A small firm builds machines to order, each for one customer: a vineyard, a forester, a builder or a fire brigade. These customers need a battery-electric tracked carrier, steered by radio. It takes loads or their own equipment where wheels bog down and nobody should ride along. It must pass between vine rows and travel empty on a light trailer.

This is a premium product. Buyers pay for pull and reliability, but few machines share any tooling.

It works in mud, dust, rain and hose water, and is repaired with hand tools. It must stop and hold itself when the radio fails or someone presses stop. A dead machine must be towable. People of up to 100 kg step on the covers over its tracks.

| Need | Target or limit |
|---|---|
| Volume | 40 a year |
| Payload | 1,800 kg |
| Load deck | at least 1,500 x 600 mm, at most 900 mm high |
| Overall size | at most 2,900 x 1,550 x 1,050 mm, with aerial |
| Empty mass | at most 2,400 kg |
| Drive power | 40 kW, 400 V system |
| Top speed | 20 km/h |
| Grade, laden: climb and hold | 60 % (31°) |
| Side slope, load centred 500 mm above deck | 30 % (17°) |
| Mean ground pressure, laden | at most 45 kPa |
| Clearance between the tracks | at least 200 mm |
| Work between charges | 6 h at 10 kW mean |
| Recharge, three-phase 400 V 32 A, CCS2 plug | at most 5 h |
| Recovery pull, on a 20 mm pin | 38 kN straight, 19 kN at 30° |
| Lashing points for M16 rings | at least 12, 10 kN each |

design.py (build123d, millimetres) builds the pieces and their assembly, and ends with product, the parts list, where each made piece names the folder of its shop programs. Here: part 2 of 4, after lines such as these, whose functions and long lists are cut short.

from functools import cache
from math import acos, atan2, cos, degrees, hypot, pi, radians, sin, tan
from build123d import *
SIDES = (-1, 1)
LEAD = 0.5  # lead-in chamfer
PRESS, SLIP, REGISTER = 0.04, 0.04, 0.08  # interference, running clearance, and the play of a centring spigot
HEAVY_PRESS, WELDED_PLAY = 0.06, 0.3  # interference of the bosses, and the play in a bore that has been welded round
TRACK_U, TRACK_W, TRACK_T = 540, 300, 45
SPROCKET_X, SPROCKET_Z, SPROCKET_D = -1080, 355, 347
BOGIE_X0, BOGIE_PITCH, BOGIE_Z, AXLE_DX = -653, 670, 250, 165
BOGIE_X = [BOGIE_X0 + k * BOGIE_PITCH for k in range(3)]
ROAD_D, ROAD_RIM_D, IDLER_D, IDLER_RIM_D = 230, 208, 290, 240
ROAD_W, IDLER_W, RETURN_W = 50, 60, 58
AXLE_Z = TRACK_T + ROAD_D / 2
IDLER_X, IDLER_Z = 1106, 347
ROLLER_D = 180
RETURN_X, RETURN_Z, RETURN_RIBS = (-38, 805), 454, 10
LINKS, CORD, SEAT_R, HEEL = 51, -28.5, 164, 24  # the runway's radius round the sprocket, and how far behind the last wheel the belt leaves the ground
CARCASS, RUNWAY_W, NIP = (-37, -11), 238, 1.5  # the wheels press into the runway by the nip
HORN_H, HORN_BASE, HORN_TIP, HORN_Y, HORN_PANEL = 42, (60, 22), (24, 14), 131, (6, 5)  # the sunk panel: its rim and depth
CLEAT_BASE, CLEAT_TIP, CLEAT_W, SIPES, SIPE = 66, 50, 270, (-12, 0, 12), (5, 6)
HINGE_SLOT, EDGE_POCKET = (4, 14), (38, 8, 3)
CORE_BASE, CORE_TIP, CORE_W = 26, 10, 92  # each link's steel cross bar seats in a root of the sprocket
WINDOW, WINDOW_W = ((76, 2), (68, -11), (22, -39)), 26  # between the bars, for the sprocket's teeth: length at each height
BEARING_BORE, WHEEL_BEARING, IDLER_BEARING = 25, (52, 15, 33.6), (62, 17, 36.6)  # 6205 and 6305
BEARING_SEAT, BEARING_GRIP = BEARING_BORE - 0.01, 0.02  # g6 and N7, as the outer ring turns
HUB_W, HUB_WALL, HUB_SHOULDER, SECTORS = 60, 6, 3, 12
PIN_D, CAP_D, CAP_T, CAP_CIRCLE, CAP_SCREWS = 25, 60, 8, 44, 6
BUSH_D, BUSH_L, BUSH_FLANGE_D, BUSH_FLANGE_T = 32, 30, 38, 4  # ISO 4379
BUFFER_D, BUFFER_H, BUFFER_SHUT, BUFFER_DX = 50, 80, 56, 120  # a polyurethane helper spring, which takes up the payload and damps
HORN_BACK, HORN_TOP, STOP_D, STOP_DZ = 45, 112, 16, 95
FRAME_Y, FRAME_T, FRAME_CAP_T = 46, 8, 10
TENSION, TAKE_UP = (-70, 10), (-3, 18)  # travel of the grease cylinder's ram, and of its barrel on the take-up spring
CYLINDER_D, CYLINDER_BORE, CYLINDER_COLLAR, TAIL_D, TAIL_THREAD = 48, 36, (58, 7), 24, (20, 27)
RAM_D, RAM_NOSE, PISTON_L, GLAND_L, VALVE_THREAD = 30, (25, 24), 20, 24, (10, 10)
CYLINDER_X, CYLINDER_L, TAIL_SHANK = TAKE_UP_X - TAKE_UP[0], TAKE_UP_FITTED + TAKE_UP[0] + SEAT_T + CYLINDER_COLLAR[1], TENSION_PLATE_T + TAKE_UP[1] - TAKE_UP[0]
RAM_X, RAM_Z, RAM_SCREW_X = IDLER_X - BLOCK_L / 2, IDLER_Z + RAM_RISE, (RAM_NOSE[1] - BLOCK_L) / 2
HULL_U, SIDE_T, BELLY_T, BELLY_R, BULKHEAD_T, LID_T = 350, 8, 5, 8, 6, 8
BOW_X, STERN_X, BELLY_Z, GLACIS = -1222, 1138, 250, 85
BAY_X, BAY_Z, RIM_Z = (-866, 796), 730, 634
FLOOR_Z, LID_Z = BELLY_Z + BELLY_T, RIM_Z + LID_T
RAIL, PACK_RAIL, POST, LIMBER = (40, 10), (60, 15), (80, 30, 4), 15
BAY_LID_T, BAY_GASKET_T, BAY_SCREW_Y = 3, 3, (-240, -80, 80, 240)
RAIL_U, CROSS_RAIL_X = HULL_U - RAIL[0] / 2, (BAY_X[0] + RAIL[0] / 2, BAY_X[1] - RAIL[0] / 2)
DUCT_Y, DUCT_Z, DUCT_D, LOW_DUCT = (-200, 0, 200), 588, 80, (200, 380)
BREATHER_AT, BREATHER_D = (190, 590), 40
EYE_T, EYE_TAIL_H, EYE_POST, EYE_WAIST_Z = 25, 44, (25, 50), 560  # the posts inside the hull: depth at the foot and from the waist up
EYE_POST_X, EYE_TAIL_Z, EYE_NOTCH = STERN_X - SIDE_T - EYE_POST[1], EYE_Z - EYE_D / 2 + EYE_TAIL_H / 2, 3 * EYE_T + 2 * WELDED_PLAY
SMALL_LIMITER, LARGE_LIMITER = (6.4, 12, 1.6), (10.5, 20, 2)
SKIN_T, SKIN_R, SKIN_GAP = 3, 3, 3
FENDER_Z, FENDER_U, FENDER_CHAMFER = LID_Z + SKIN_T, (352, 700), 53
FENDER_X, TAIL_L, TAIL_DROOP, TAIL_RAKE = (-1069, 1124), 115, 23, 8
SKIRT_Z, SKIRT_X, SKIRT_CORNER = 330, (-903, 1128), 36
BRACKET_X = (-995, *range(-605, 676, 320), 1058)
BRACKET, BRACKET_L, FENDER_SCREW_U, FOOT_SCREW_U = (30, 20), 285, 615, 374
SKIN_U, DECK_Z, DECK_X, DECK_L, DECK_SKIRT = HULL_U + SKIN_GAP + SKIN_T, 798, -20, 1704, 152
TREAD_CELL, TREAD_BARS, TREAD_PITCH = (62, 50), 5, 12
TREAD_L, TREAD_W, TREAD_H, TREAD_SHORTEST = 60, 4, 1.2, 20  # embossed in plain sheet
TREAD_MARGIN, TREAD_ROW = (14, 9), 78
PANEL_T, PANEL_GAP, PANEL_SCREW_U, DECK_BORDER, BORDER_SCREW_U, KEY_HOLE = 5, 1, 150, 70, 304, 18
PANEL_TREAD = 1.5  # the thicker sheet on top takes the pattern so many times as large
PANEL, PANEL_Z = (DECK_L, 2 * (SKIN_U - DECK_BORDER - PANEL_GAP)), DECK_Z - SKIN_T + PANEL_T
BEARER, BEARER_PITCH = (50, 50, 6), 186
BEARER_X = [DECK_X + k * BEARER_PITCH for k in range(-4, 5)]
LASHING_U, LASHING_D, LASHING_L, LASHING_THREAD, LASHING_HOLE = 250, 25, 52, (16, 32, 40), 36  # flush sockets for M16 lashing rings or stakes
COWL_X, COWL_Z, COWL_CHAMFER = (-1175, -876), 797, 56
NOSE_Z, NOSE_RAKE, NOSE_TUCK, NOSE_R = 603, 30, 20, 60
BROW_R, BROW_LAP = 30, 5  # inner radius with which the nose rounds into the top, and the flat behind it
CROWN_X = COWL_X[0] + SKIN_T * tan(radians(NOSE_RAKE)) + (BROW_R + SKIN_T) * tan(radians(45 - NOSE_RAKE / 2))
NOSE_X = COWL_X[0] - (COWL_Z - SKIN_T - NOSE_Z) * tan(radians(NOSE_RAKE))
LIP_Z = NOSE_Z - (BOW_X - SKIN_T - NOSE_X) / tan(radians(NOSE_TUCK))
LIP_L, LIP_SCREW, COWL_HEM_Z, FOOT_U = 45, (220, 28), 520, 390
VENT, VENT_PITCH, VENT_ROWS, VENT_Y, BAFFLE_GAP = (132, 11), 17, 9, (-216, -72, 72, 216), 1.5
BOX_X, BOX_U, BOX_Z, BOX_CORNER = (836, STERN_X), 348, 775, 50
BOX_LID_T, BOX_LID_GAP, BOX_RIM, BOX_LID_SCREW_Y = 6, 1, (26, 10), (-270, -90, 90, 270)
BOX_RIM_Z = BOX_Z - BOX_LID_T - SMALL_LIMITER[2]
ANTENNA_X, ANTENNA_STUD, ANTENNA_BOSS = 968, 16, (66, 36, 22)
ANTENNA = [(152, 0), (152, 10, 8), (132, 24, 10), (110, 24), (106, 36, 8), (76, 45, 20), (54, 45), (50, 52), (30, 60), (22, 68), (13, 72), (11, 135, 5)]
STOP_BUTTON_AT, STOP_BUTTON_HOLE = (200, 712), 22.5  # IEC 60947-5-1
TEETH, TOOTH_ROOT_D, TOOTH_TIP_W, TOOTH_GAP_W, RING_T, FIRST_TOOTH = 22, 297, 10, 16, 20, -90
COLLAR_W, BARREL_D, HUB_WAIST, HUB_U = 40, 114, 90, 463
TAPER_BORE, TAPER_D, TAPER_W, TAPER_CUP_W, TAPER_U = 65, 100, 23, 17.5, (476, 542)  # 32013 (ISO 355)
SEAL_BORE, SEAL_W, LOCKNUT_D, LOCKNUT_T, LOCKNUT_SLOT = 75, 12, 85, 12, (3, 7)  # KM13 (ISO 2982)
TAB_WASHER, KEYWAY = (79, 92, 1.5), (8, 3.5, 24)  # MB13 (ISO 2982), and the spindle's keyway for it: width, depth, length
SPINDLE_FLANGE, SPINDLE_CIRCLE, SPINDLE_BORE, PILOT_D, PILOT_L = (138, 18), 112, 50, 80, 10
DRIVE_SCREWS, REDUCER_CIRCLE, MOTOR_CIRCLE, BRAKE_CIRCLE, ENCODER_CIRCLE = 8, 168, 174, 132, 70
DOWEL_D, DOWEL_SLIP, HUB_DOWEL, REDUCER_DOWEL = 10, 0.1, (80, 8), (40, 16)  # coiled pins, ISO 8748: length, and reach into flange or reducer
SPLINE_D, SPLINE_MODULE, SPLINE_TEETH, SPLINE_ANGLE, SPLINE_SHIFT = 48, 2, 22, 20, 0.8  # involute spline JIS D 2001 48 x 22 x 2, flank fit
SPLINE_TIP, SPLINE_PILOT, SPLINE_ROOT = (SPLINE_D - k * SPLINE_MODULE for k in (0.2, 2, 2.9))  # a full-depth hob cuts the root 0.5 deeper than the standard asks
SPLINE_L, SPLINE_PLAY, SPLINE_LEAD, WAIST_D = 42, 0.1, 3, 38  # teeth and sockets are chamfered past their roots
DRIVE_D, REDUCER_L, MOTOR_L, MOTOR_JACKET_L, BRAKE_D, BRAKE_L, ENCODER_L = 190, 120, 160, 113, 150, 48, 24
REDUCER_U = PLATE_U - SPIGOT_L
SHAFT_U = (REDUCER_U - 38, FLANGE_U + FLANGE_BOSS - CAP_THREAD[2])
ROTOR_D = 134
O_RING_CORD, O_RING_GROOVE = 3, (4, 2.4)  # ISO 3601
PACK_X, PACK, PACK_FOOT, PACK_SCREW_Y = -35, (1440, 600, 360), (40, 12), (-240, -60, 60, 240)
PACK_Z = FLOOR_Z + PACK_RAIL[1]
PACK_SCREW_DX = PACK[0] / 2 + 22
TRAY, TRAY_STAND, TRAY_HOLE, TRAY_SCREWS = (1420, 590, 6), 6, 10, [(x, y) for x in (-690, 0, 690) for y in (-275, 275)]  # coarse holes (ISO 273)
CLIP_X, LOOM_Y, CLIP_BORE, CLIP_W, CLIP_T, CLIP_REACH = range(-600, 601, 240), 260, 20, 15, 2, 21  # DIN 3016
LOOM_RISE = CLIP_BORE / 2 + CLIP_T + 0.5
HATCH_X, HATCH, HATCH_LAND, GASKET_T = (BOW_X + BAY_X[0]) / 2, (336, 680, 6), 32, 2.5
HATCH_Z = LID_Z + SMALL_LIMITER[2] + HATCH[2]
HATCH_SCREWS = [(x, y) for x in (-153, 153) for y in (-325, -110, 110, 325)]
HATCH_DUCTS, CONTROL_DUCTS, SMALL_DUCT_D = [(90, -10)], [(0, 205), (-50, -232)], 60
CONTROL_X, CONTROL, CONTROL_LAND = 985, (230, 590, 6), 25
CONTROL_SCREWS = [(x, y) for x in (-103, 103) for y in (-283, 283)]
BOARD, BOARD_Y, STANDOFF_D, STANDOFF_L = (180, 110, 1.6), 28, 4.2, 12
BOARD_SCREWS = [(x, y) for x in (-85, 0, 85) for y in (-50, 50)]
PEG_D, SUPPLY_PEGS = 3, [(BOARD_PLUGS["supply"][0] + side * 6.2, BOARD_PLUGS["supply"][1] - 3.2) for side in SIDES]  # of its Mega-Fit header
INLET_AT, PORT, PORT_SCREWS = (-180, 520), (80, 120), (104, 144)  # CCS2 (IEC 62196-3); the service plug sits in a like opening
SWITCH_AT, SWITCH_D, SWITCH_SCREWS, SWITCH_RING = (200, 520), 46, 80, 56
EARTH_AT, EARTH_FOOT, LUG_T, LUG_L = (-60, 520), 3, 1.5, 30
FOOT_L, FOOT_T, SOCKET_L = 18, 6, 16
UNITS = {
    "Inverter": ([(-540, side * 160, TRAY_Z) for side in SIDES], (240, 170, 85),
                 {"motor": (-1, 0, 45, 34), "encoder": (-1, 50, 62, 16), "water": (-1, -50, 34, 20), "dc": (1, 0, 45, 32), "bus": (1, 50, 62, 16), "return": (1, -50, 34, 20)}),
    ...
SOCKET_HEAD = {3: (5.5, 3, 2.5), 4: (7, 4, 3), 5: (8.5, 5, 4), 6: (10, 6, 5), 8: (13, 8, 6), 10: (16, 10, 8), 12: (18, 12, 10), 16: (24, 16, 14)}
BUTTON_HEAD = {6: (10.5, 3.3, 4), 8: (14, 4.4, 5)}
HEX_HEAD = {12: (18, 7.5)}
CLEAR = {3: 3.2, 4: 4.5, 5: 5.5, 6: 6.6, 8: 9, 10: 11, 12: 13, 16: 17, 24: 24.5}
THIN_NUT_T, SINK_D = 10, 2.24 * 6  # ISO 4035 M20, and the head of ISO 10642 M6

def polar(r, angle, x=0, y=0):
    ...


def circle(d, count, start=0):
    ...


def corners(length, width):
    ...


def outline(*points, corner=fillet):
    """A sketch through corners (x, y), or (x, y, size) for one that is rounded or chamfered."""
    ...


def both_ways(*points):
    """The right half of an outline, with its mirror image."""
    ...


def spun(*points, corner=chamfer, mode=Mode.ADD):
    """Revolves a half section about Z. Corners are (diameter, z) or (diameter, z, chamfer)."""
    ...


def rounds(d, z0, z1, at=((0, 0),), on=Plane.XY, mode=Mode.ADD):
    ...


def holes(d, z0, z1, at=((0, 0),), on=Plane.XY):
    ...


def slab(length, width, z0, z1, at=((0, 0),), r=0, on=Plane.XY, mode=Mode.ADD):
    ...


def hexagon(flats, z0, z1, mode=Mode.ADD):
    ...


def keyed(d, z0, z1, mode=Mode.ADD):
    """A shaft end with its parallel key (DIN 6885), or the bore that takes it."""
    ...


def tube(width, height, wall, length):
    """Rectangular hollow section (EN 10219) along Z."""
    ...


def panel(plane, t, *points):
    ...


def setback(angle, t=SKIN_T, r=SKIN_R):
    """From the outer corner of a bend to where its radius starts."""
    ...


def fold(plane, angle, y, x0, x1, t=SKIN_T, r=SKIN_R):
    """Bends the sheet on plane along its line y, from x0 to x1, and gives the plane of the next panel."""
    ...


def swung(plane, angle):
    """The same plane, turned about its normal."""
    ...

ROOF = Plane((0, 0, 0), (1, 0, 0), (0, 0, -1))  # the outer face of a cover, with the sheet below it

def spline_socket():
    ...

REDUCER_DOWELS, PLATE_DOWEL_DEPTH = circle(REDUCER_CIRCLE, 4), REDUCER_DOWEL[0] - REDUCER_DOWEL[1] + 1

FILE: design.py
# ---------------------------------------------------------------- covers


def fender():
    """Top, chamfer and skirt, with a drooping tail whose two seams are welded and dressed."""
    back, kink, relief = setback(45), setback(TAIL_DROOP), 2 * SKIN_T
    (front, rear), inner, edge = FENDER_X, FENDER_U[0], FENDER_U[1] - FENDER_CHAMFER - back
    slant, droop = FENDER_CHAMFER / sin(pi / 4) - 2 * back, radians(TAIL_DROOP)
    mitre = (FENDER_CHAMFER + SKIN_T) * tan(droop / 2) + 1
    panel(ROOF, SKIN_T, (front, inner), (rear - kink, inner), (rear - kink, edge - relief), (rear - relief, edge), (front, edge))
    slope = fold(ROOF, 45, edge, front, rear - relief)
    panel(slope, SKIN_T, (front, 0), (rear - SKIN_T, 0), (rear - mitre, slant), (front, slant))
    skirt = fold(slope, 45, slant, front, rear - mitre)
    crease, seam, tip = FENDER_CHAMFER + back, FENDER_CHAMFER + 1.5, TAIL_L + TAIL_RAKE
    panel(skirt, SKIN_T, (front, 0), *((x, FENDER_Z - SKIRT_Z - crease, SKIRT_CORNER) for x in SKIRT_X),
          (rear + tip * cos(droop) - seam * sin(droop), tip * sin(droop) + seam * cos(droop) - crease), (rear + (crease - seam / cos(droop)) / tan(droop), 0))
    tail, end = swung(fold(swung(ROOF, -90), TAIL_DROOP, rear - kink, relief - edge, -inner), 90), TAIL_L - kink
    panel(tail, SKIN_T, (0, inner), (end, inner, 10), (end, edge), (relief - kink, edge), (0, edge - relief))
    tail_slope = fold(tail, 45, edge, relief - kink, end)
    panel(tail_slope, SKIN_T, (SKIN_T - kink, 0), (end, 0), (end + TAIL_RAKE, slant + 1), (mitre - kink, slant + 1))
    holes(CLEAR[8], 0, SKIN_T, fender_screws(), ROOF)


def fender_screws():
    return [(x, FENDER_SCREW_U) for x in BRACKET_X] + [(x, FOOT_SCREW_U) for x in (BRACKET_X[0], BRACKET_X[-1])]


def make_left_fender():
    with BuildPart() as part:
        fender()
    return part.part


def make_right_fender():
    with BuildPart() as part:
        fender()
        mirror(about=Plane.XZ, mode=Mode.REPLACE)
    return part.part


def tread_bars(half_x, y0, y1, row, hand, scale=1, bare=()):
    """(x, y, angle, length) of each bar of the five-bar pattern, cut short at the borders of its field and at the bare circles (x, y, radius)."""
    bars = []
    for i in range(-14, 15):
        for j in range(-8, 9, 1):
            angle = 45 * hand * (1 if j % 2 else -1)
            for k in range(TREAD_BARS if (i + j) % 2 == 0 else 0):
                x, y = polar(scale * (k - (TREAD_BARS - 1) / 2) * TREAD_PITCH, angle + 90, scale * i * TREAD_CELL[0], row + scale * j * TREAD_CELL[1])
                dx, dy = polar(1, angle)
                ends = [sorted(((-half_x - x) / dx, (half_x - x) / dx)), sorted(((y0 - y) / dy, (y1 - y) / dy)), (-scale * TREAD_L / 2, scale * TREAD_L / 2)]
                a, b = max(e[0] for e in ends), min(e[1] for e in ends)
                for cx, cy, r in bare:
                    ahead, aside = (cx - x) * dx + (cy - y) * dy, (cx - x) * dy - (cy - y) * dx
                    if abs(aside) < r:
                        chord = (r ** 2 - aside ** 2) ** 0.5
                        a, b = (a, min(b, ahead - chord)) if 2 * ahead > a + b else (max(a, ahead + chord), b)
                if b - a >= TREAD_SHORTEST:
                    bars.append((*polar((a + b) / 2, angle, x, y), angle, int(b - a + 1e-6)))
    return bars


def panel_holes(u):
    return [(x - DECK_X, side * u) for x in BEARER_X for side in SIDES]


def panel_bars():
    half_x, half_y = (size / 2 - TREAD_MARGIN[0] for size in PANEL)
    bare = [(*at, d / 2 + TREAD_MARGIN[0]) for u, d in ((PANEL_SCREW_U, CLEAR[6]), (LASHING_U, LASHING_HOLE)) for at in panel_holes(u)]
    return tread_bars(half_x, -half_y, half_y, 0, 1, PANEL_TREAD, bare)


def side_bars():
    back = setback(90)
    return tread_bars(DECK_L / 2 - TREAD_MARGIN[1], TREAD_MARGIN[0], DECK_SKIRT - back - TREAD_MARGIN[1], TREAD_ROW - back, -1)


@cache
def tread_bar(length, width):
    with BuildPart() as bar:
        with BuildSketch():
            Rectangle(length + 2 * TREAD_H, width + 2 * TREAD_H)
        extrude(amount=TREAD_H, taper=45)
    return bar.part.solid()


def emboss(plane, bars, t=SKIN_T, width=TREAD_W):
    """Raises the bars on the sheet's outer face, and sinks them into the inner one."""
    for depth, mode in ((0, Mode.ADD), (t, Mode.SUBTRACT)):
        add([plane * Pos(x, y, depth) * Rot(0, 0, angle) * Rot(180, 0, 0) * tread_bar(length, width) for x, y, angle, length in bars], mode=mode)


def make_deck_panel():
    """One sheet from end to end, on the bearers and the deck's two end plates."""
    with BuildPart() as deck:
        slab(*PANEL, 0, PANEL_T, on=ROOF)
        holes(LASHING_HOLE, 0, PANEL_T, panel_holes(LASHING_U), ROOF)
        with Locations(*panel_holes(PANEL_SCREW_U)):
            CounterSinkHole(CLEAR[6] / 2, SINK_D / 2, counter_sink_angle=90)
        emboss(ROOF, panel_bars(), PANEL_T, PANEL_TREAD * TREAD_W)
    return deck.part


def make_deck_side():
    back = setback(90)
    with BuildPart() as deck:
        panel(ROOF, SKIN_T, *both_ways((DECK_L / 2, SKIN_U - DECK_BORDER), (DECK_L / 2, SKIN_U - back)))
        holes(CLEAR[6], 0, SKIN_T, [(x - DECK_X, BORDER_SCREW_U) for x in BEARER_X], ROOF)
        face = fold(ROOF, 90, SKIN_U - back, -DECK_L / 2, DECK_L / 2)
        panel(face, SKIN_T, *both_ways((DECK_L / 2, 0), (DECK_L / 2, DECK_SKIRT - back)))
        emboss(face, side_bars())
    return deck.part


def make_deck_end():
    with BuildPart() as end:
        panel(Plane.XY, SKIN_T, *both_ways((SKIN_U - SKIN_T, SKIN_T - DECK_SKIRT), (SKIN_U - SKIN_T, -SKIN_T, SKIN_R)))
    return end.part


def make_deck_bearer():
    half = BEARER[1] / 2
    with BuildPart() as bearer:
        tube(*BEARER, 2 * HULL_U)
        for d, u, face in ((CLEAR[10], RAIL_U, half), (KEY_HOLE, RAIL_U, -half), (6, BORDER_SCREW_U, -half), (6, PANEL_SCREW_U, -half), (LASHING_D, LASHING_U, half), (LASHING_D, LASHING_U, -half)):
            holes(d, 0, face, [(0, HULL_U + way * u) for way in SIDES], Plane.XZ)
    return bearer.part


def make_lashing_socket():
    """Welded through both walls of a bearer, with its mouth just under the deck's face."""
    screw, tapped, drilled = LASHING_THREAD
    with BuildPart() as socket:
        spun((0, -LASHING_L), (LASHING_D - WELDED_PLAY, -LASHING_L, 1), (LASHING_D - WELDED_PLAY, 0, LEAD), (0, 0))
        holes(screw, -tapped, 0)
        holes(screw - 2, -drilled, 0)
    return socket.part


def vents(x0):
    return [(y, x0 + k * VENT_PITCH) for y in VENT_Y for k in range(VENT_ROWS)]


def make_cowl():
    """Top, chamfers, sides and feet; the nose is welded in."""
    back, foot_back, (front, rear) = setback(45), setback(90), COWL_X
    nose = lambda z: NOSE_X + (z - NOSE_Z) * tan(radians(NOSE_RAKE))
    edge, slant, crease = SKIN_U - COWL_CHAMFER - back, COWL_CHAMFER / sin(pi / 4) - 2 * back, COWL_Z - COWL_CHAMFER - back
    seam, knee, notch, sill = CROWN_X + BROW_LAP, nose(crease + back), FENDER_X[0] - SKIN_GAP, FENDER_Z + foot_back
    with BuildPart() as cowl:
        panel(ROOF, SKIN_T, (seam, 0), (rear, 0), (rear, edge), (seam, edge))
        slope = fold(ROOF, 45, edge, seam, rear)
        panel(slope, SKIN_T, (front, 0, BROW_R), (rear, 0), (rear, slant), (knee, slant))
        side = fold(slope, 45, slant, knee, rear)
        rim = [(knee, crease), (NOSE_X, NOSE_Z, NOSE_R), (BOW_X - SKIN_T, LIP_Z), (BOW_X + 18, LIP_Z), (notch - 60, COWL_HEM_Z, 20), (notch, COWL_HEM_Z, 10),
               (notch, sill + 4, 2), (notch + 6, sill + 4, 2), (notch + 6, sill), (rear, sill), (rear, crease)]
        panel(side, SKIN_T, *((x, crease - z, *r) for x, z, *r in rim))
        foot, toe = fold(side, -90, crease - sill, notch + 6, rear), SKIN_U + SKIN_R
        panel(foot, SKIN_T, (notch + 6, 0), (rear, 0), (rear, FOOT_U - toe, 6), (notch + 6, FOOT_U - toe, 6))
        holes(CLEAR[8], 0, SKIN_T, [(BRACKET_X[0], FOOT_SCREW_U - toe)], foot)
        mirror(about=Plane.XZ)
        slab(*VENT, 0, SKIN_T, vents(-rear + 25), VENT[1] / 2, swung(ROOF, 90), Mode.SUBTRACT)  # cooling air out
    return cowl.part


BROW = Plane((COWL_X[0], 0, -SKIN_T), (0, -1, 0), (cos(radians(NOSE_RAKE)), 0, -sin(radians(NOSE_RAKE))))


def make_cowl_nose():
    rake, turn, half = radians(NOSE_RAKE), NOSE_RAKE + NOSE_TUCK, SKIN_U - SKIN_T
    tip, lip = setback(turn, r=NOSE_R - SKIN_T), setback(NOSE_TUCK, 0)
    upper = (COWL_Z - SKIN_T - NOSE_Z) / cos(rake) - tip
    lower = (NOSE_Z - LIP_Z) / cos(radians(NOSE_TUCK)) - tip - lip
    crown, outer = 90 - NOSE_RAKE, BROW_R + SKIN_T
    start = setback(crown, r=BROW_R) - SKIN_T / cos(rake)
    reach = lambda angle: half - COWL_CHAMFER + 0.5 + max(BROW_R - outer * cos(radians(angle)), 0)  # half width between the cowl's chamfers, so far round the crown
    with BuildPart() as nose:
        top = fold(swung(BROW, 180), crown, -start, -half, half, r=BROW_R)
        for angle in (k * crown / 3 for k in range(4)):
            with BuildSketch(Plane((CROWN_X, 0, -outer), (0, 1, 0), (cos(radians(angle)), 0, sin(radians(angle))))):
                with Locations((0, outer)):
                    Rectangle(2 * reach(angle), outer)
        loft(ruled=True, mode=Mode.INTERSECT)
        panel(top, SKIN_T, *both_ways((reach(0), 0), (reach(0), BROW_LAP)))
        panel(BROW, SKIN_T, *both_ways((reach(crown), start), (half, (COWL_CHAMFER - 0.5) / cos(rake)), (half, upper)))
        slab(*VENT, 0, SKIN_T, vents(38), VENT[1] / 2, BROW, Mode.SUBTRACT)  # cooling air in
        chin = fold(BROW, turn, upper, -half, half, r=NOSE_R - SKIN_T)
        panel(chin, SKIN_T, *both_ways((half, 0), (half, lower)))
        hem = fold(chin, -NOSE_TUCK, lower, -half, half)
        panel(hem, SKIN_T, *both_ways((half, 0), (half, LIP_L - lip, 8)))
        holes(CLEAR[8], 0, SKIN_T, [(y * LIP_SCREW[0], LIP_SCREW[1] - lip) for y in SIDES], hem)
    return nose.part


def make_baffle():
    """Shuts the cowl round the radiator, so that the fans draw only fresh air"""
    (_, width, high), wall, roof = UNITS["Radiator"][1], SKIN_U - SKIN_T, COWL_Z - SKIN_T
    sill, jamb, lintel, corner = HATCH_Z + BAFFLE_GAP, width / 2 + BAFFLE_GAP, HATCH_Z + high + BAFFLE_GAP, COWL_CHAMFER - SKIN_T * (2 - 2 ** 0.5)
    with BuildPart() as baffle:
        panel(Plane.XY, SKIN_T, *both_ways((jamb, lintel, BAFFLE_GAP), (jamb, sill), (wall, sill), (wall, roof - corner, SKIN_R), (wall - corner, roof, SKIN_R)))
    return baffle.part


def box_plan(inset, front, *r):
    """The end box from above, in coordinates along the hull; r rounds its rear corners."""
    u, rear, corner = BOX_U - inset, BOX_X[1] - inset, BOX_CORNER - inset * (2 - 2 ** 0.5)
    return [(front, -u), (rear - corner, -u, *r), (rear, corner - u, *r), (rear, u - corner, *r), (rear - corner, u, *r), (front, u)]


BOX_WALL_H = BOX_Z - LID_Z
BOX_REAR = Plane((BOX_X[1], 0, BOX_WALL_H / 2), (0, 0, 1), (-1, 0, 0))


def make_box_wall():
    back, high = setback(45), BOX_WALL_H
    half, slant, flank = BOX_U - BOX_CORNER - back, BOX_CORNER / sin(pi / 4) - 2 * back, BOX_X[1] - BOX_X[0] - BOX_CORNER - back
    strip = lambda plane, y0, y1: panel(plane, SKIN_T, *both_ways((high / 2, y0), (high / 2, y1)))
    with BuildPart() as wall:
        strip(BOX_REAR, -half, half)
        for turn in (0, 180):
            corner = fold(swung(BOX_REAR, turn), 45, half, -high / 2, high / 2)
            strip(corner, 0, slant)
            strip(fold(corner, 45, slant, -high / 2, high / 2), 0, flank)
        holes(STOP_BUTTON_HOLE, 0, SKIN_T, [(STOP_BUTTON_AT[1] - LID_Z - high / 2, STOP_BUTTON_AT[0])], BOX_REAR)
        slab(EYE_TAIL_H + 2 * WELDED_PLAY, EYE_T + 2 * WELDED_PLAY, 0, SKIN_T, [(EYE_TAIL_Z - LID_Z - high / 2, 0)], on=BOX_REAR, mode=Mode.SUBTRACT)
    return wall.part


def make_box_front():
    """Ends under the lid, so that the lid's seam drains."""
    with BuildPart() as front:
        panel(Plane.XY, SKIN_T, *both_ways((BOX_U - SKIN_T, LID_Z), (BOX_U - SKIN_T, BOX_RIM_Z)))
    return front.part


def box_lid_screws():
    inset = SKIN_T + BOX_RIM[0] / 2
    return [*((x, y) for x in (BOX_X[0] + inset, BOX_X[1] - inset) for y in BOX_LID_SCREW_Y), *((ANTENNA_X, side * (BOX_U - inset)) for side in SIDES)]


def box_rim(t, inset, hole):
    land = SKIN_T + BOX_RIM[0]
    panel(Plane.XY, t, *box_plan(inset, BOX_X[0] + inset, SKIN_R))
    extrude(outline(*box_plan(land, BOX_X[0] + land)), t, mode=Mode.SUBTRACT)
    holes(hole, 0, t, box_lid_screws())


def make_box_rim():
    with BuildPart() as rim:
        box_rim(BOX_RIM[1], SKIN_T, 6)
    return rim.part


def make_lid_gasket():
    with BuildPart() as gasket:
        box_rim(GASKET_T, SKIN_T + BOX_LID_GAP, SMALL_LIMITER[1] + 0.5)
    return gasket.part


def make_box_lid():
    """Lies flush between the walls."""
    with BuildPart() as lid:
        panel(Plane.XY, BOX_LID_T, *box_plan(SKIN_T + BOX_LID_GAP, BOX_X[0], SKIN_R))
        holes(ANTENNA_STUD + 0.5, 0, BOX_LID_T, [(ANTENNA_X, 0)])
        with Locations(*((x, y, BOX_LID_T) for x, y in box_lid_screws())):
            CounterSinkHole(CLEAR[6] / 2, SINK_D / 2, counter_sink_angle=90)
    return lid.part


def unit_feet(name):
    """The screw holes of a bought housing, about its middle."""
    length, width, _ = UNITS[name][1]
    return corners(length + FOOT_L, width - 20) if width > 100 else circle(length + FOOT_L, 2) if width > 60 else [(0, y * (width + FOOT_L) / 2) for y in SIDES]


def unit_screws(names, x0):
    return [(x + dx - x0, y + dy) for name in names for x, y, _ in UNITS[name][0] for dx, dy in unit_feet(name)]


ON_TRAY, ON_HATCH, ON_CONTROL = ("Inverter", "Distribution box", "Charger", "Converter", "Buffer battery"), ("Radiator", "Pump"), ("Receiver", "Tilt sensor", "Safety relay", "Charge controller")


def make_tray():
    with BuildPart() as tray:
        slab(*TRAY[:2], 0, TRAY[2], r=12)
        for places, (length, width, _), _ in map(UNITS.get, ON_TRAY):
            slab(length - 30, width - 30, 0, TRAY[2], [(x - PACK_X, y) for x, y, _ in places], 15, mode=Mode.SUBTRACT)
        holes(TRAY_HOLE, 0, TRAY[2], TRAY_SCREWS)
        holes(6, 0, TRAY[2], unit_screws(ON_TRAY, PACK_X) + [(x - PACK_X, LOOM_Y + CLIP_REACH) for x in CLIP_X])
    return tray.part


def bay_screws():
    return [(x, side * RAIL_U) for x in BEARER_X for side in SIDES] + [(x, y) for x in CROSS_RAIL_X for y in BAY_SCREW_Y]


def bay_cover(t, hole):
    slab(BAY_X[1] - BAY_X[0], 2 * HULL_U, 0, t, [(sum(BAY_X) / 2, 0)], 5)
    holes(hole, 0, t, bay_screws())


def make_bay_lid():
    """Shuts the battery bay under the deck; the bearers press its long edges on to the gasket."""
    with BuildPart() as lid:
        bay_cover(BAY_LID_T, CLEAR[10])
    return lid.part


def make_bay_gasket():
    with BuildPart() as gasket:
        bay_cover(BAY_GASKET_T, LARGE_LIMITER[1] + 0.5)
        slab(BAY_X[1] - BAY_X[0] - 2 * RAIL[0], 2 * (HULL_U - RAIL[0]), 0, BAY_GASKET_T, [(sum(BAY_X) / 2, 0)], 10, mode=Mode.SUBTRACT)
    return gasket.part


def make_hatch():
    with BuildPart() as hatch:
        slab(*HATCH[:2], 0, HATCH[2], r=12)
        holes(CLEAR[6], 0, HATCH[2], HATCH_SCREWS)
        holes(SMALL_DUCT_D, 0, HATCH[2], HATCH_DUCTS)
        holes(6, 0, HATCH[2], unit_screws(ON_HATCH, HATCH_X))
    return hatch.part


def make_hatch_gasket():
    with BuildPart() as gasket:
        slab(*HATCH[:2], 0, GASKET_T, r=12)
        slab(HATCH[0] - 2 * HATCH_LAND, HATCH[1] - 2 * HATCH_LAND, 0, GASKET_T, r=20, mode=Mode.SUBTRACT)
        holes(SMALL_LIMITER[1] + 0.5, 0, GASKET_T, HATCH_SCREWS)
    return gasket.part


def make_control_plate():
    with BuildPart() as plate:
        slab(*CONTROL[:2], 0, CONTROL[2], r=8)
        slab(EYE_POST[1], EYE_NOTCH + 4 * LID_T, 0, CONTROL[2], [(EYE_POST_X + EYE_POST[1] / 2 - 2 - CONTROL_X, 0)], 3, mode=Mode.SUBTRACT)
        holes(CLEAR[6], 0, CONTROL[2], CONTROL_SCREWS)
        holes(SMALL_DUCT_D, 0, CONTROL[2], CONTROL_DUCTS)
        holes(STANDOFF_D, 0, CONTROL[2], [(x, y + BOARD_Y) for x, y in BOARD_SCREWS])
        holes(6, 0, CONTROL[2], unit_screws(ON_CONTROL, CONTROL_X))
    return plate.part


def make_control_board():
    with BuildPart() as board:
        slab(*BOARD[:2], 0, BOARD[2])
        holes(CLEAR[3], 0, BOARD[2], BOARD_SCREWS)
        holes(PEG_D, 0, BOARD[2], SUPPLY_PEGS)
    return board.part


# ---------------------------------------------------------------- bought: track and wheels

WRAPPED = [(SPROCKET_X, SPROCKET_Z, SEAT_R), *((x, AXLE_Z, ROAD_D / 2) for x in (BOGIE_X[0] - AXLE_DX, BOGIE_X[-1] + AXLE_DX + HEEL)),
           (IDLER_X, IDLER_Z, IDLER_D / 2), *((x, RETURN_Z, ROLLER_D / 2) for x in RETURN_X[::-1])]


@cache
def track_path():
    """For each wheel that the track wraps: centre, radius, the angles at which it arrives and leaves, and the straight run that follows."""
    pairs = list(zip(WRAPPED, WRAPPED[1:] + WRAPPED[:1]))
    gaps = [hypot(b[0] - a[0], b[1] - a[1]) for a, b in pairs]
    leave = [atan2(b[1] - a[1], b[0] - a[0]) - acos((a[2] - b[2]) / gap) for (a, b), gap in zip(pairs, gaps)]
    return [(*a, leave[k - 1], leave[k - 1] + (leave[k] - leave[k - 1]) % (2 * pi), (gaps[k] ** 2 - (a[2] - b[2]) ** 2) ** 0.5) for k, (a, b) in enumerate(pairs)]


def track_length():
    return sum((r - CORD) * (a1 - a0) + run for _, _, r, a0, a1, run in track_path())

def on_track(s, height=0):
    """The plane at s along the cord: x along the track, z toward the wheels."""
    s %= track_length()
    for x, y, r, a0, a1, run in track_path():
        wrap = (r - CORD) * (a1 - a0)
        if s <= wrap + run:
            a = a0 + min(s, wrap) / (r - CORD)
            out, along = Vector(cos(a), sin(a)), Vector(-sin(a), cos(a))
            return Plane(Vector(x, y) + out * (r - height) + along * max(s - wrap, 0), along, -out)
        s -= wrap + run


def track_loop(height):
    with BuildSketch() as loop:
        with BuildLine():
            arcs = [ThreePointArc(*(polar(r - height, degrees(a), x, y) for a in (a0, (a0 + a1) / 2, a1))) for x, y, r, a0, a1, _ in track_path()]
            for arc, following in zip(arcs, arcs[1:] + arcs[:1]):
                Line(arc @ 1, following @ 0)
        make_face()
    return loop.sketch


def track_horn():
    """A tapered guide horn, with a sunk panel in its outer face."""
    (rim, deep), foot = HORN_PANEL, CARCASS[1] - 2
    flanks = lambda k: outline(*both_ways((HORN_BASE[k] / 2, foot), (HORN_TIP[k] / 2, HORN_H)))
    with BuildPart() as horn:
        extrude(Plane.XZ.offset(-HORN_Y) * flanks(0), HORN_BASE[1], both=True)
        extrude(Pos(0, HORN_Y) * (Plane.YZ * flanks(1)), HORN_BASE[0], both=True, mode=Mode.INTERSECT)
        face = horn.faces().sort_by(Axis.Y)[-1]
        extrude(Face(face.outer_wire().offset_2d(-rim)), deep, dir=-face.normal_at(), mode=Mode.SUBTRACT)
    return horn.part.solid()


def make_track():
    """Endless rubber track on steel cords. Each link has a short ribbed cleat, and a steel cross bar that ends in two guide horns.
    The sprocket's two rings pull on the bars through two rows of windows, and straddle the strip between the rows."""
    pitch, (outer, inner), core_h = track_length() / LINKS, CARCASS, SEAT_R - TOOTH_ROOT_D / 2
    first = (radians(FIRST_TOOTH - 180 / TEETH) - track_path()[0][3]) % (2 * pi) * (SEAT_R - CORD)  # a cross bar lies in this root
    links = [first + k * pitch for k in range(LINKS)]
    prism = lambda s, points, width, y=0: Solid.extrude(Face(Wire.make_polygon([on_track(s + ds, h).origin + Vector(0, 0, y - width / 2) for ds, h in points])), (0, 0, width))
    (sipe_w, sipe_deep), (slot_l, slot_deep), (pocket_l, pocket_h, pocket_deep), horn = SIPE, HINGE_SLOT, EDGE_POCKET, track_horn()
    sipes = [point for ds in SIPES for point in ((ds - sipe_w / 2, -TRACK_T), (ds, sipe_deep - TRACK_T), (ds + sipe_w / 2, -TRACK_T))]
    cleat = [(-CLEAT_BASE / 2, outer + 0.5), (-CLEAT_TIP / 2, -TRACK_T), *sipes, (CLEAT_TIP / 2, -TRACK_T), (CLEAT_BASE / 2, outer + 0.5), (0, CORD)]
    core, window = both_ways((CORE_BASE / 2, 0), (CORE_TIP / 2, core_h)), both_ways(*((length / 2, h) for length, h in WINDOW))
    slot, pocket = both_ways((slot_l / 2, outer - 1), (slot_l / 2, inner + 1)), both_ways(*((pocket_l / 2, (outer + inner + way * pocket_h) / 2) for way in SIDES))
    cuts = (pitch / 2, window, WINDOW_W, (COLLAR_W + RING_T) / 2), (pitch / 2, slot, 2 * slot_deep, TRACK_W / 2), (pitch / 4, pocket, 2 * pocket_deep, TRACK_W / 2)
    with BuildPart() as track:
        extrude(track_loop(outer), TRACK_W / 2, both=True)
        extrude(track_loop(inner), TRACK_W / 2, both=True, mode=Mode.SUBTRACT)
        extrude(track_loop(inner), RUNWAY_W / 2, both=True)
        extrude(track_loop(NIP), RUNWAY_W / 2, both=True, mode=Mode.SUBTRACT)
        add([prism(s + ds, shape, width, side * y) for ds, shape, width, y in cuts for s in links for side in SIDES], clean=False, mode=Mode.SUBTRACT)
        add([*(prism(s, shape, width) for s in links for shape, width in ((cleat, CLEAT_W), (core, CORE_W))),
             *(on_track(s) * Rot(0, 0, turn) * horn for s in links for turn in (0, 180))], clean=False)
    return track.part


def wheel_hub(bearing):
    d, width, _ = bearing
    rounds(d + 2 * HUB_WALL, -HUB_W / 2, HUB_W / 2)
    holes(d - 2 * HUB_SHOULDER, -HUB_W / 2, HUB_W / 2)
    for way in SIDES:
        holes(d - BEARING_GRIP, way * (HUB_W / 2 - width), way * HUB_W / 2)


def make_rim(d, width, bearing):
    """Die-cast centre, with sectors that stand out to one face and the other in turn."""
    half, web, wall, well = width / 2, width / 2 - 5, 2, d - 28
    with BuildPart() as rim:
        face = [(bearing[0] - 2 * HUB_SHOULDER, web + 2), (well, web - 2), (well + 2, half - 3), (d - 14, half - 3), (d - 12, half), (d, half)]
        spun(*((a, -z) for a, z in face), *face[::-1])
        for way in SIDES:
            with BuildSketch(Plane.XY.offset(way * (8 - web))):
                Circle(well / 2 - 1)
                Circle(bearing[0] / 2 + HUB_WALL - 1, mode=Mode.SUBTRACT)
                spread = 180 / SECTORS
                with PolarLocations(wall / sin(radians(spread)), SECTORS // 2, spread * way):
                    Polygon((0, 0), polar(d, -spread), polar(d, spread), align=None, mode=Mode.INTERSECT)
            extrude(amount=way * width, mode=Mode.SUBTRACT)
        wheel_hub(bearing)
    return rim.part


def make_tyre(d, rim, width):
    with BuildPart() as tyre:
        spun((rim, -width / 2), (d, 2 - width / 2, 4), (d, width / 2 - 2, 4), (rim, width / 2), corner=fillet)
    return tyre.part


def make_return_roller():
    half, hub, bore = RETURN_W / 2, WHEEL_BEARING[0] + 2 * HUB_WALL, WHEEL_BEARING[0] - 2 * HUB_SHOULDER
    with BuildPart() as roller:
        spun((bore, -4), (ROLLER_D - 16, -4), (ROLLER_D - 12, -half), (ROLLER_D, -half, 2), (ROLLER_D, half, 2), (ROLLER_D - 12, half), (ROLLER_D - 16, 4), (bore, 4))
        with BuildSketch():
            with PolarLocations((ROLLER_D + hub) / 4 - 3, RETURN_RIBS):
                Rectangle((ROLLER_D - hub) / 2 - 1, 7)
        extrude(amount=half - 2, both=True)
        wheel_hub(WHEEL_BEARING)
    return roller.part


def make_ring(bore, d, width):
    with BuildPart() as ring:
        rounds(d, 0, width)
        holes(bore, 0, width)
    return ring.part


def make_bush():
    with BuildPart() as bush:
        spun((PIN_D, BUSH_FLANGE_T - BUSH_L), (BUSH_D + PRESS, BUSH_FLANGE_T - BUSH_L, LEAD), (BUSH_D + PRESS, 0), (BUSH_FLANGE_D, 0), (BUSH_FLANGE_D, BUSH_FLANGE_T), (PIN_D, BUSH_FLANGE_T, LEAD))
    return bush.part


def make_buffer():
    with BuildPart() as buffer:
        spun((0, -FRAME_CAP_T), (10, -FRAME_CAP_T), (10, 0), (BUFFER_D, 0), (BUFFER_D, BUFFER_H, 6), (0, BUFFER_H), corner=fillet)
    return buffer.part


def make_cylinder_barrel():
    """Its foot, at z = 0, stands just off the tension plate; its tail goes through the plate to the nut and the grease valve."""
    (collar, thick), (screw, stud), top = CYLINDER_COLLAR, TAIL_THREAD, CYLINDER_L - GLAND_L
    floor, end = top - PISTON_L - TENSION[1] + TENSION[0], -TAIL_SHANK - stud
    with BuildPart() as barrel:
        spun((4, end), (screw, end, 1.5), (screw, -TAIL_SHANK), (TAIL_D, -TAIL_SHANK, LEAD), (TAIL_D, 0), (CYLINDER_D, 0, 1), (CYLINDER_D, CYLINDER_L - thick), (collar, CYLINDER_L - thick),
             (collar, CYLINDER_L, 1), (RAM_D + 0.1, CYLINDER_L), (RAM_D + 0.1, top), (CYLINDER_BORE, top), (CYLINDER_BORE, floor), (4, floor))
        holes(VALVE_THREAD[0], end, end + VALVE_THREAD[1] + 2)
    return barrel.part


def make_cylinder_ram():
    """The shoulder that pushes the tension block is at z = 0."""
    (nose, long), piston = RAM_NOSE, CYLINDER_X + CYLINDER_L - GLAND_L - TENSION[1] - RAM_X
    with BuildPart() as ram:
        spun((0, piston - PISTON_L), (CYLINDER_BORE - 0.1, piston - PISTON_L, 1), (CYLINDER_BORE - 0.1, piston), (RAM_D, piston), (RAM_D, 0), (nose - 0.1, 0), (nose - 0.1, long, 1), (0, long))
    return ram.part


def make_grease_valve():
    """Its nipple (DIN 71412) points down, to a grease gun's hose from under the skirt; undone by a turn, the valve lets the grease out."""
    with BuildPart() as valve:
        chamfered_hexagon(17, 16)
        spun(*shank(*VALVE_THREAD), (0, 0))
        rounds(4.5, 0, 20, [(0, 9)], Plane.XZ)
        rounds(6.5, 16, 21, [(0, 9)], Plane.XZ)
    return valve.part


# ---------------------------------------------------------------- bought: drive units, with the mounting face at z = 0


def make_taper_cone():
    with BuildPart() as cone:
        spun((TAPER_BORE, 0, 1), (84, 0), (93, TAPER_CUP_W), (84, TAPER_W), (TAPER_BORE, TAPER_W, 1))
    return cone.part


def make_taper_cup():
    with BuildPart() as cup:
        spun((84.1, 0), (TAPER_D, 0, 1), (TAPER_D, TAPER_CUP_W), (93.1, TAPER_CUP_W))
    return cup.part


def make_locknut():
    with BuildPart() as nut:
        spun((TAPER_BORE, 0), (LOCKNUT_D, 0, 3), (LOCKNUT_D, LOCKNUT_T), (TAPER_BORE, LOCKNUT_T))
        with PolarLocations(LOCKNUT_D / 2, 4):
            Box(2 * LOCKNUT_SLOT[0], LOCKNUT_SLOT[1], 2 * LOCKNUT_T, mode=Mode.SUBTRACT)
    return nut.part


def make_tab_washer():
    """Its inner tab lies in the spindle's keyway, and one outer tab is bent into a slot of the nut."""
    (ring, tabs, t), slot = TAB_WASHER, LOCKNUT_D / 2 - LOCKNUT_SLOT[0]
    with BuildPart() as washer:
        with BuildSketch():
            Circle(ring / 2)
            with PolarLocations(tabs / 2, 18, 90 + 360 / 19, 360 * 18 / 19):
                Rectangle(tabs - ring, LOCKNUT_SLOT[1] - 1, align=(Align.MAX, Align.CENTER))
            Circle(TAPER_BORE / 2 + 0.2, mode=Mode.SUBTRACT)
        extrude(amount=t)
        slab(KEYWAY[0] - 0.2, 6, 0, t, [(0, TAPER_BORE / 2)])
        slab(LOCKNUT_SLOT[1] - 1, 4, 0, t, [(0, slot + t - 1.8)])
        slab(LOCKNUT_SLOT[1] - 1, t, 0, LOCKNUT_T / 2, [(0, slot + t / 2 + 0.2)])
    return washer.part


def make_hub_seal():
    with BuildPart() as seal:
        spun((TAPER_D, 0), (TAPER_D, SEAL_W), (TAPER_D - 5, SEAL_W), (TAPER_D - 5, 3), (SEAL_BORE + 6, 3), (SEAL_BORE + 6, 9), (SEAL_BORE, 8), (SEAL_BORE + 2, 0))
    return seal.part


def make_o_ring(bore, cord=O_RING_CORD):
    with BuildPart() as ring:
        Torus((bore + cord) / 2, cord / 2)
    return ring.part


def make_reducer_case():
    with BuildPart() as case:
        spun((66.1, 6), (PILOT_D - REGISTER, 6, 1), (PILOT_D - REGISTER, 0), (DRIVE_D, 0, 1), (DRIVE_D, -REDUCER_L, 1), (110, -REDUCER_L), (110, 5 - REDUCER_L), (40.1, 5 - REDUCER_L),
             (40.1, 20 - REDUCER_L), (150, 20 - REDUCER_L), (150, -22), (66.1, -22))
        holes(10, -22, 0, circle(REDUCER_CIRCLE, DRIVE_SCREWS, 22.5))
        holes(8, -REDUCER_L, 21 - REDUCER_L, circle(MOTOR_CIRCLE, 4, 45))
        holes(DOWEL_D + DOWEL_SLIP, -REDUCER_DOWEL[1] - 2, 0, REDUCER_DOWELS)
    return case.part


def make_reducer_carrier():
    with BuildPart() as carrier:
        spun((0, -50), (29, -50), (29, -78), (56, -78), (56, 20.1 - REDUCER_L), (148, 20.1 - REDUCER_L), (148, -22.1), (66, -22.1), (66, 5), (SPLINE_D + 4 * SPLINE_LEAD, 5), (SPLINE_PILOT - 1, 0), (0, 0))
        extrude(Plane.XY.offset(SHAFT_U[0] - REDUCER_U - 2) * outline(*spline_socket()), 60, mode=Mode.SUBTRACT)
    return carrier.part


def make_reducer_sun():
    with BuildPart() as sun:
        spun((0, 6 - REDUCER_L), (40, 6 - REDUCER_L), (40, 20.1 - REDUCER_L), (54, 20.1 - REDUCER_L), (54, -78.1), (28, -78.1), (28, -51), (0, -51))
        keyed(24, -REDUCER_L, 38 - REDUCER_L, Mode.SUBTRACT)
    return sun.part


MOTOR_PORTS = {"power": (0, 34), "in": (-44, 18), "out": (44, 18)}  # across the top of its tail: x, diameter
MOTOR_PORT_Z, MOTOR_PORT_R = -(MOTOR_L + MOTOR_JACKET_L) / 2, {"power": 92, "in": 74, "out": 74}


def make_motor_stator():
    with BuildPart() as motor:
        spun((34.1, 4), (110 - SLIP, 4, 1), (110 - SLIP, 0), (DRIVE_D, 0, 1), (DRIVE_D, -MOTOR_JACKET_L, 1), (156, -MOTOR_JACKET_L), (156, -MOTOR_L, 1), (30.1, -MOTOR_L), (30.1, -18), (34.1, -18))
        for port, (x, d) in MOTOR_PORTS.items():
            rounds(d, -MOTOR_PORT_R[port], abs(x) / 4 - 66, [(x, MOTOR_PORT_Z)], Plane.XZ)
        holes(ROTOR_D + 1, 22 - MOTOR_L, -18)
        holes(CLEAR[8], -MOTOR_JACKET_L, 0, circle(MOTOR_CIRCLE, 4, 45))
        holes(8, -MOTOR_L, 16 - MOTOR_L, circle(BRAKE_CIRCLE, 3, -90))
    return motor.part


def make_motor_rotor():
    tail = -MOTOR_L - BRAKE_L
    with BuildPart() as rotor:
        spun((0, 5), (34, 5), (34, -18.1), (ROTOR_D, -18.1), (ROTOR_D, 22.1 - MOTOR_L), (30, 22.1 - MOTOR_L), (30, -MOTOR_L), (0, -MOTOR_L))
        keyed(24, 5, 36)
        keyed(20, -MOTOR_L - 24, -MOTOR_L)
        keyed(10, tail - 16, -MOTOR_L - 24)
    return rotor.part


def make_brake_body():
    with BuildPart() as brake:
        spun((40.1, 0), (BRAKE_D, 0, 1), (BRAKE_D, -BRAKE_L, 2), (30, -BRAKE_L), (30, -25), (40.1, -25), (40.1, -16.1), (116, -16.1), (116, -5.9), (40.1, -5.9))
        rounds(14, -BRAKE_D / 2 - 12, 4 - BRAKE_D / 2, [(0, 14 - BRAKE_L)], Plane.XZ)
        holes(CLEAR[8], -BRAKE_L, 0, circle(BRAKE_CIRCLE, 3, -90))
        holes(4, -BRAKE_L, 10 - BRAKE_L, circle(ENCODER_CIRCLE, 2))
    return brake.part


def make_brake_disc():
    with BuildPart() as disc:
        rounds(114, -16, -6)
        rounds(40, -24, -1)
        keyed(20, -24, 0, Mode.SUBTRACT)
    return disc.part


def make_encoder_case():
    with BuildPart() as case:
        spun((18.1, 0), (82, 0), (82, -3), (58, -3), (58, -ENCODER_L, 1), (0, -ENCODER_L), (0, -19), (18.1, -19), (18.1, -13.1), (44, -13.1), (44, -8.9), (18.1, -8.9))
        rounds(12, -42, -26, [(0, -ENCODER_L / 2 - 2)], Plane.XZ)
        holes(CLEAR[4], -3, 0, circle(ENCODER_CIRCLE, 2))
    return case.part


def make_encoder_disc():
    with BuildPart() as disc:
        rounds(42, -13, -9)
        rounds(18, -18, -1)
        keyed(10, -17, 0, Mode.SUBTRACT)
    return disc.part


# ---------------------------------------------------------------- bought: electrics and cooling

# On the pack's front (-1) and back (1): end, y, z, diameter
PACK_PORTS = {"plus": (-1, -22, 290, 28), "minus": (-1, 22, 290, 28), "bus": (-1, 0, 325, 16), "water": (-1, LOW_DUCT[0], LOW_DUCT[1] - PACK_Z, 20), "return": (-1, -262, 290, 20),
              "link out": (1, LOW_DUCT[0], LOW_DUCT[1] - PACK_Z + 15, 28), "link in": (1, LOW_DUCT[0], LOW_DUCT[1] - PACK_Z - 15, 28), "interlock": (1, LOW_DUCT[0] - 24, LOW_DUCT[1] - PACK_Z, 12)}
PACK_LIFTS = corners(1000, 440)  # tapped for M12 lifting eyes
PUMP_PORTS = {"out": (6, 70, 20), "power": (-10, 30, 12)}  # on its inboard face: x, z, diameter
INLET_PORTS, INLET_DEPTH = {"ac": (0, 36, 30), "plus": (-18, -30, 26), "minus": (18, -30, 26), "earth": (24, 2, 12), "pilot": (-24, 2, 14)}, 70


def make_battery_pack():
    length, width, high = PACK
    with BuildPart() as pack:
        slab(length, width, 0, high, r=20)
        chamfer(pack.edges().group_by(Axis.Z)[-1], 6)
        slab(length + 2 * PACK_FOOT[0], width - 50, 0, PACK_FOOT[1], r=10)
        holes(CLEAR[12], 0, PACK_FOOT[1], [(x * PACK_SCREW_DX, y) for x in SIDES for y in PACK_SCREW_Y])
        rounds(24, high, high + TRAY_STAND, TRAY_SCREWS)
        holes(8, high - 12, high + TRAY_STAND, TRAY_SCREWS)
        holes(12, high - 22, high, PACK_LIFTS)
        for end, y, z, d in PACK_PORTS.values():
            rounds(d, end * length / 2, end * (length / 2 + SOCKET_L), [(y, z)], Plane.YZ)
    return pack.part


def housing(name):
    _, (length, width, high), sockets = UNITS[name]
    feet = unit_feet(name)
    slab(length, width, 0, high - 6, r=8)
    slab(length - 6, width - 6, high - 6, high, r=6)
    slab(max(length, 2 * max(x for x, _ in feet) + FOOT_L), max(width, 2 * max(y for _, y in feet) + FOOT_L), 0, FOOT_T, r=4)
    holes(CLEAR[6], 0, FOOT_T, feet)
    for end, y, z, d in sockets.values():
        rounds(d, end * (length / 2 - 1), end * (length / 2 + SOCKET_L), [(y, z)], Plane.YZ)


def make_unit(name):
    with BuildPart() as unit:
        housing(name)
    return unit.part


def make_radiator():
    length, width, high = UNITS["Radiator"][1]
    fans, fan_t = [(y, high / 2) for y in range(-183, 184, 122)], 38
    with BuildPart() as radiator:
        housing("Radiator")
        slab(120, 120, length / 2, length / 2 + fan_t, fans, 6, Plane.YZ)
        holes(112, 0, length / 2 + fan_t, fans, Plane.YZ)
        rounds(46, 0, length / 2 + fan_t - 3, fans, Plane.YZ)
        slab(width - 90, 5, -length / 2, 0, [(0, z) for z in range(21, high - 15, 9)], on=Plane.YZ, mode=Mode.SUBTRACT)
    return radiator.part


def make_pump():
    _, width, high = UNITS["Pump"][1]
    with BuildPart() as pump:
        housing("Pump")
        rounds(44, high, high + 14)  # filler cap
        for x, z, d in PUMP_PORTS.values():
            rounds(d, -width / 2 - SOCKET_L, 1 - width / 2, [(x, z)], Plane.XZ)
    return pump.part


def make_antenna():
    with BuildPart() as antenna:
        spun((0, -18), (ANTENNA_STUD, -18), (ANTENNA_STUD, 0), *ANTENNA, (0, ANTENNA[-1][1]), corner=fillet)
        reach, d, high = ANTENNA_BOSS
        add(revolve(Plane.XZ * outline((0, 0), (d / 2, 0), (d / 2, high, d / 2 - 2), (0, high)), Axis.Z, mode=Mode.PRIVATE).moved(Pos(-reach, 0)))
    return antenna.part


def make_stop_button():
    with BuildPart() as button:
        spun((0, -48), (20, -48), (20, -16), (22, -16), (22, 0), (30, 0), (30, 14), (20, 14), (20, 22), (40, 22), (40, 36, 10), (0, 36), corner=fillet)
    return button.part


def make_main_switch():
    with BuildPart() as switch:
        rounds(SWITCH_D, -55, 18)
        slab(SWITCH_SCREWS + FOOT_L, SWITCH_RING + 16, 0, FOOT_T, r=24)
        spun(*((SWITCH_RING + O_RING_CORD + way * O_RING_GROOVE[0], z) for way, z in ((-1, 0), (1, 0), (1, O_RING_GROOVE[1]), (-1, O_RING_GROOVE[1]))), mode=Mode.SUBTRACT)
        slab(12, 56, 18, 36, r=4)
        holes(CLEAR[6], 0, FOOT_T, circle(SWITCH_SCREWS, 2))
    return switch.part


def port_housing(sockets):
    slab(*PORT, -INLET_DEPTH, 20, r=20)
    slab(*(size + FOOT_L + 4 for size in PORT_SCREWS), 0, FOOT_T, r=11)
    holes(CLEAR[6], 0, FOOT_T, corners(*PORT_SCREWS))
    for x, y, d in sockets:
        rounds(d, -INLET_DEPTH - SOCKET_L, -INLET_DEPTH, [(x, y)])


def make_charge_inlet():
    with BuildPart() as inlet:
        port_housing(INLET_PORTS.values())
        holes(58, -20, 20, [(0, 24)])
        slab(64, 34, -20, 20, [(0, -32)], 17, mode=Mode.SUBTRACT)
    return inlet.part


def make_service_plug():
    """Pulled by its handle, it parts the pack in the middle."""
    with BuildPart() as plug:
        port_housing((y - LOW_DUCT[0], z + PACK_Z - LOW_DUCT[1], d) for end, y, z, d in PACK_PORTS.values() if end > 0)
        slab(16, 96, 20, 42, r=5)
        slab(16, 72, 20, 34, mode=Mode.SUBTRACT)
    return plug.part


def make_breather():
    with BuildPart() as valve:
        spun(*shank(BREATHER_D, 20), (54, 0), (54, 14, 3), (0, 14))
    return valve.part


def make_cable_clip():
    with BuildPart() as clip:
        rounds(CLIP_BORE + 2 * CLIP_T, -CLIP_W / 2, CLIP_W / 2, [(0, LOOM_RISE)], Plane.YZ)
        slab(CLIP_W, CLIP_REACH + CLIP_W / 2, 0, CLIP_T, [(0, CLIP_REACH / 2 + CLIP_W / 4)])
        holes(CLIP_BORE, -CLIP_W / 2, CLIP_W / 2, [(0, LOOM_RISE)], Plane.YZ)
        holes(CLEAR[6], 0, CLIP_T, [(0, CLIP_REACH)])
    return clip.part


def make_earth_stud():
    with BuildPart() as stud:
        spun((0, 0), (16, 0), (16, EARTH_FOOT), (8, EARTH_FOOT), (8, 17, 0.6), (0, 17))
    return stud.part


def make_earth_lug():
    with BuildPart() as lug:
        rounds(16, 0, LUG_T)
        slab(8, 14, 0, LUG_T, [(0, -11)])
        rounds(8, 16, LUG_L, [(0, LUG_T + 3)], Plane.XZ)
        holes(8.4, 0, LUG_T)
    return lug.part


def make_grommet(hole, wall):
    with BuildPart() as grommet:
        spun((hole - 10, -3), (hole + 8, -3), (hole + 8, 0), (hole, 0), (hole, wall), (hole + 2, wall), (hole - 1, wall + 4), (hole - 10, wall + 4))
    return grommet.part


# ---------------------------------------------------------------- bought: fasteners


def shank(d, length):
    return [(0, -length), (d, -length, 0.6), (d, 0)]


def make_socket_screw(d, length):
    head, high, key = SOCKET_HEAD[d]
    with BuildPart() as screw:
        spun(*shank(d, length), (head, 0), (head, high, high / 10), (0, high))
        hexagon(key, 0.45 * high, high, Mode.SUBTRACT)
    return screw.part


def make_button_screw(d, length):
    head, high, key = BUTTON_HEAD[d]
    with BuildPart() as screw:
        spun(*shank(d, length), (head, 0), (head, 0.15 * high), (0.9 * head, 0.4 * high), (1.2 * key, high), (0, high))
        hexagon(key, 0.4 * high, high, Mode.SUBTRACT)
    return screw.part


def make_sunk_screw(length):
    with BuildPart() as screw:
        spun(*shank(6, length)[:2], (6, (6 - SINK_D) / 2), (SINK_D, 0), (0, 0))
        hexagon(4, -2.6, 0, Mode.SUBTRACT)
    return screw.part


def make_dowel(length):
    with BuildPart() as dowel:
        spun((0, 0), (DOWEL_D + HEAVY_PRESS, 0, 1), (DOWEL_D + HEAVY_PRESS, length, 1), (0, length))
    return dowel.part


def chamfered_hexagon(flats, high):
    hexagon(flats, 0, high)
    spun((0, 0), (flats, 0), (1.2 * flats, flats / 13), (1.2 * flats, high - flats / 13), (flats, high), (0, high), mode=Mode.INTERSECT)


def make_hex_bolt(d, length):
    with BuildPart() as bolt:
        chamfered_hexagon(*HEX_HEAD[d])
        spun(*shank(d, length), (0, 0))
    return bolt.part


def make_nut(d, flats, high, insert=0):
    with BuildPart() as nut:
        chamfered_hexagon(flats, high)
        if insert:
            spun((0, high), (0.94 * flats, high), (0.8 * flats, high + insert), (0, high + insert))
        holes(d, 0, high + insert)
    return nut.part


STOP_SHOULDER = 100


def make_stop_screw():
    """Shoulder screw, ISO 7379, with the end of its shoulder at z = 0."""
    with BuildPart() as screw:
        spun(*shank(12, 18), (STOP_D, 0), (STOP_D, STOP_SHOULDER), (24, STOP_SHOULDER), (24, STOP_SHOULDER + 11, 1), (0, STOP_SHOULDER + 11))
        hexagon(8, STOP_SHOULDER + 5, STOP_SHOULDER + 11, Mode.SUBTRACT)
    return screw.part


def make_set_screw(d, length):
    with BuildPart() as screw:
        spun(*shank(d, length), (0, 0))
        hexagon(d / 2, -d / 2, 0, Mode.SUBTRACT)
    return screw.part


def make_drain_plug():
    with BuildPart() as plug:
        spun(*shank(20, 14), (25, 0), (25, 4), (0, 4))
        hexagon(10, -4, 4, Mode.SUBTRACT)
    return plug.part


# ---------------------------------------------------------------- places


def across(side, x, u, z):
    """+Z outward on that side, +Y up."""
    return Location(Plane((x, side * u, z), (-side, 0, 0), (0, side, 0)))


def inward(side, x, u, z):
    return Location(Plane((x, side * u, z), (side, 0, 0), (0, -side, 0)))


def upright(side, u, t, x=0, z=0):
    """For a plate of thickness t that is drawn as seen from the left, with its inner face at u."""
    return Location(Plane((x, -u if side < 0 else u + t, z), (1, 0, 0), (0, -1, 0)))


def along(x, y=0, z=0, way=1):
    """+Z toward the stern (or, with way = -1, the bow), +Y up."""
    return Location(Plane((x, y, z), (0, way, 0), (way, 0, 0)))


def drive(side, u, at=(0, 0), way=1):
    return across(side, SPROCKET_X, u, SPROCKET_Z) * Pos(*at) * Rot(0, 90 - 90 * way, 0)


def copies(name, count, first=0):
    return [f"{name}-{first + k + 1}" for k in range(count)]


def nth(k, *names, each=1):
    """The copies of these pieces that belong to the k-th set."""
    return [copy for name in names for copy in copies(name, each, k * each)]


def put(what, way=(0, 0, 1), travel=100):
    return {"put": what, "from": list(way), "travel": travel}


def socket(name, port, k=0):
    places, (length, _, _), sockets = UNITS[name]
    (x, y, z), (end, dy, dz, _) = places[k], sockets[port]
    return x + end * (length / 2 + SOCKET_L), y + dy, z + dz


def cable(d, finish, *route):
    """A lead on the hull, straight from corner to corner and bent to more than three diameters."""
    points = [Vector(p) for p in route]
    ways = [(b - a).normalized() for a, b in zip(points, points[1:])]
    through = [(points[0], ways[0])]
    for corner, before, after in zip(points[1:], ways, ways[1:]):
        reach = 3.3 * d * tan(radians(before.get_angle(after) / 2))
        through += [(corner - before * reach, before), (corner + after * reach, after)] if reach > 0.01 else []
    return {"d": d, "finish": finish, "through": [["hull", [round(v, 1) for v in p], [round(v, 3) for v in way]] for p, way in [*through, (points[-1], ways[-1])]]}
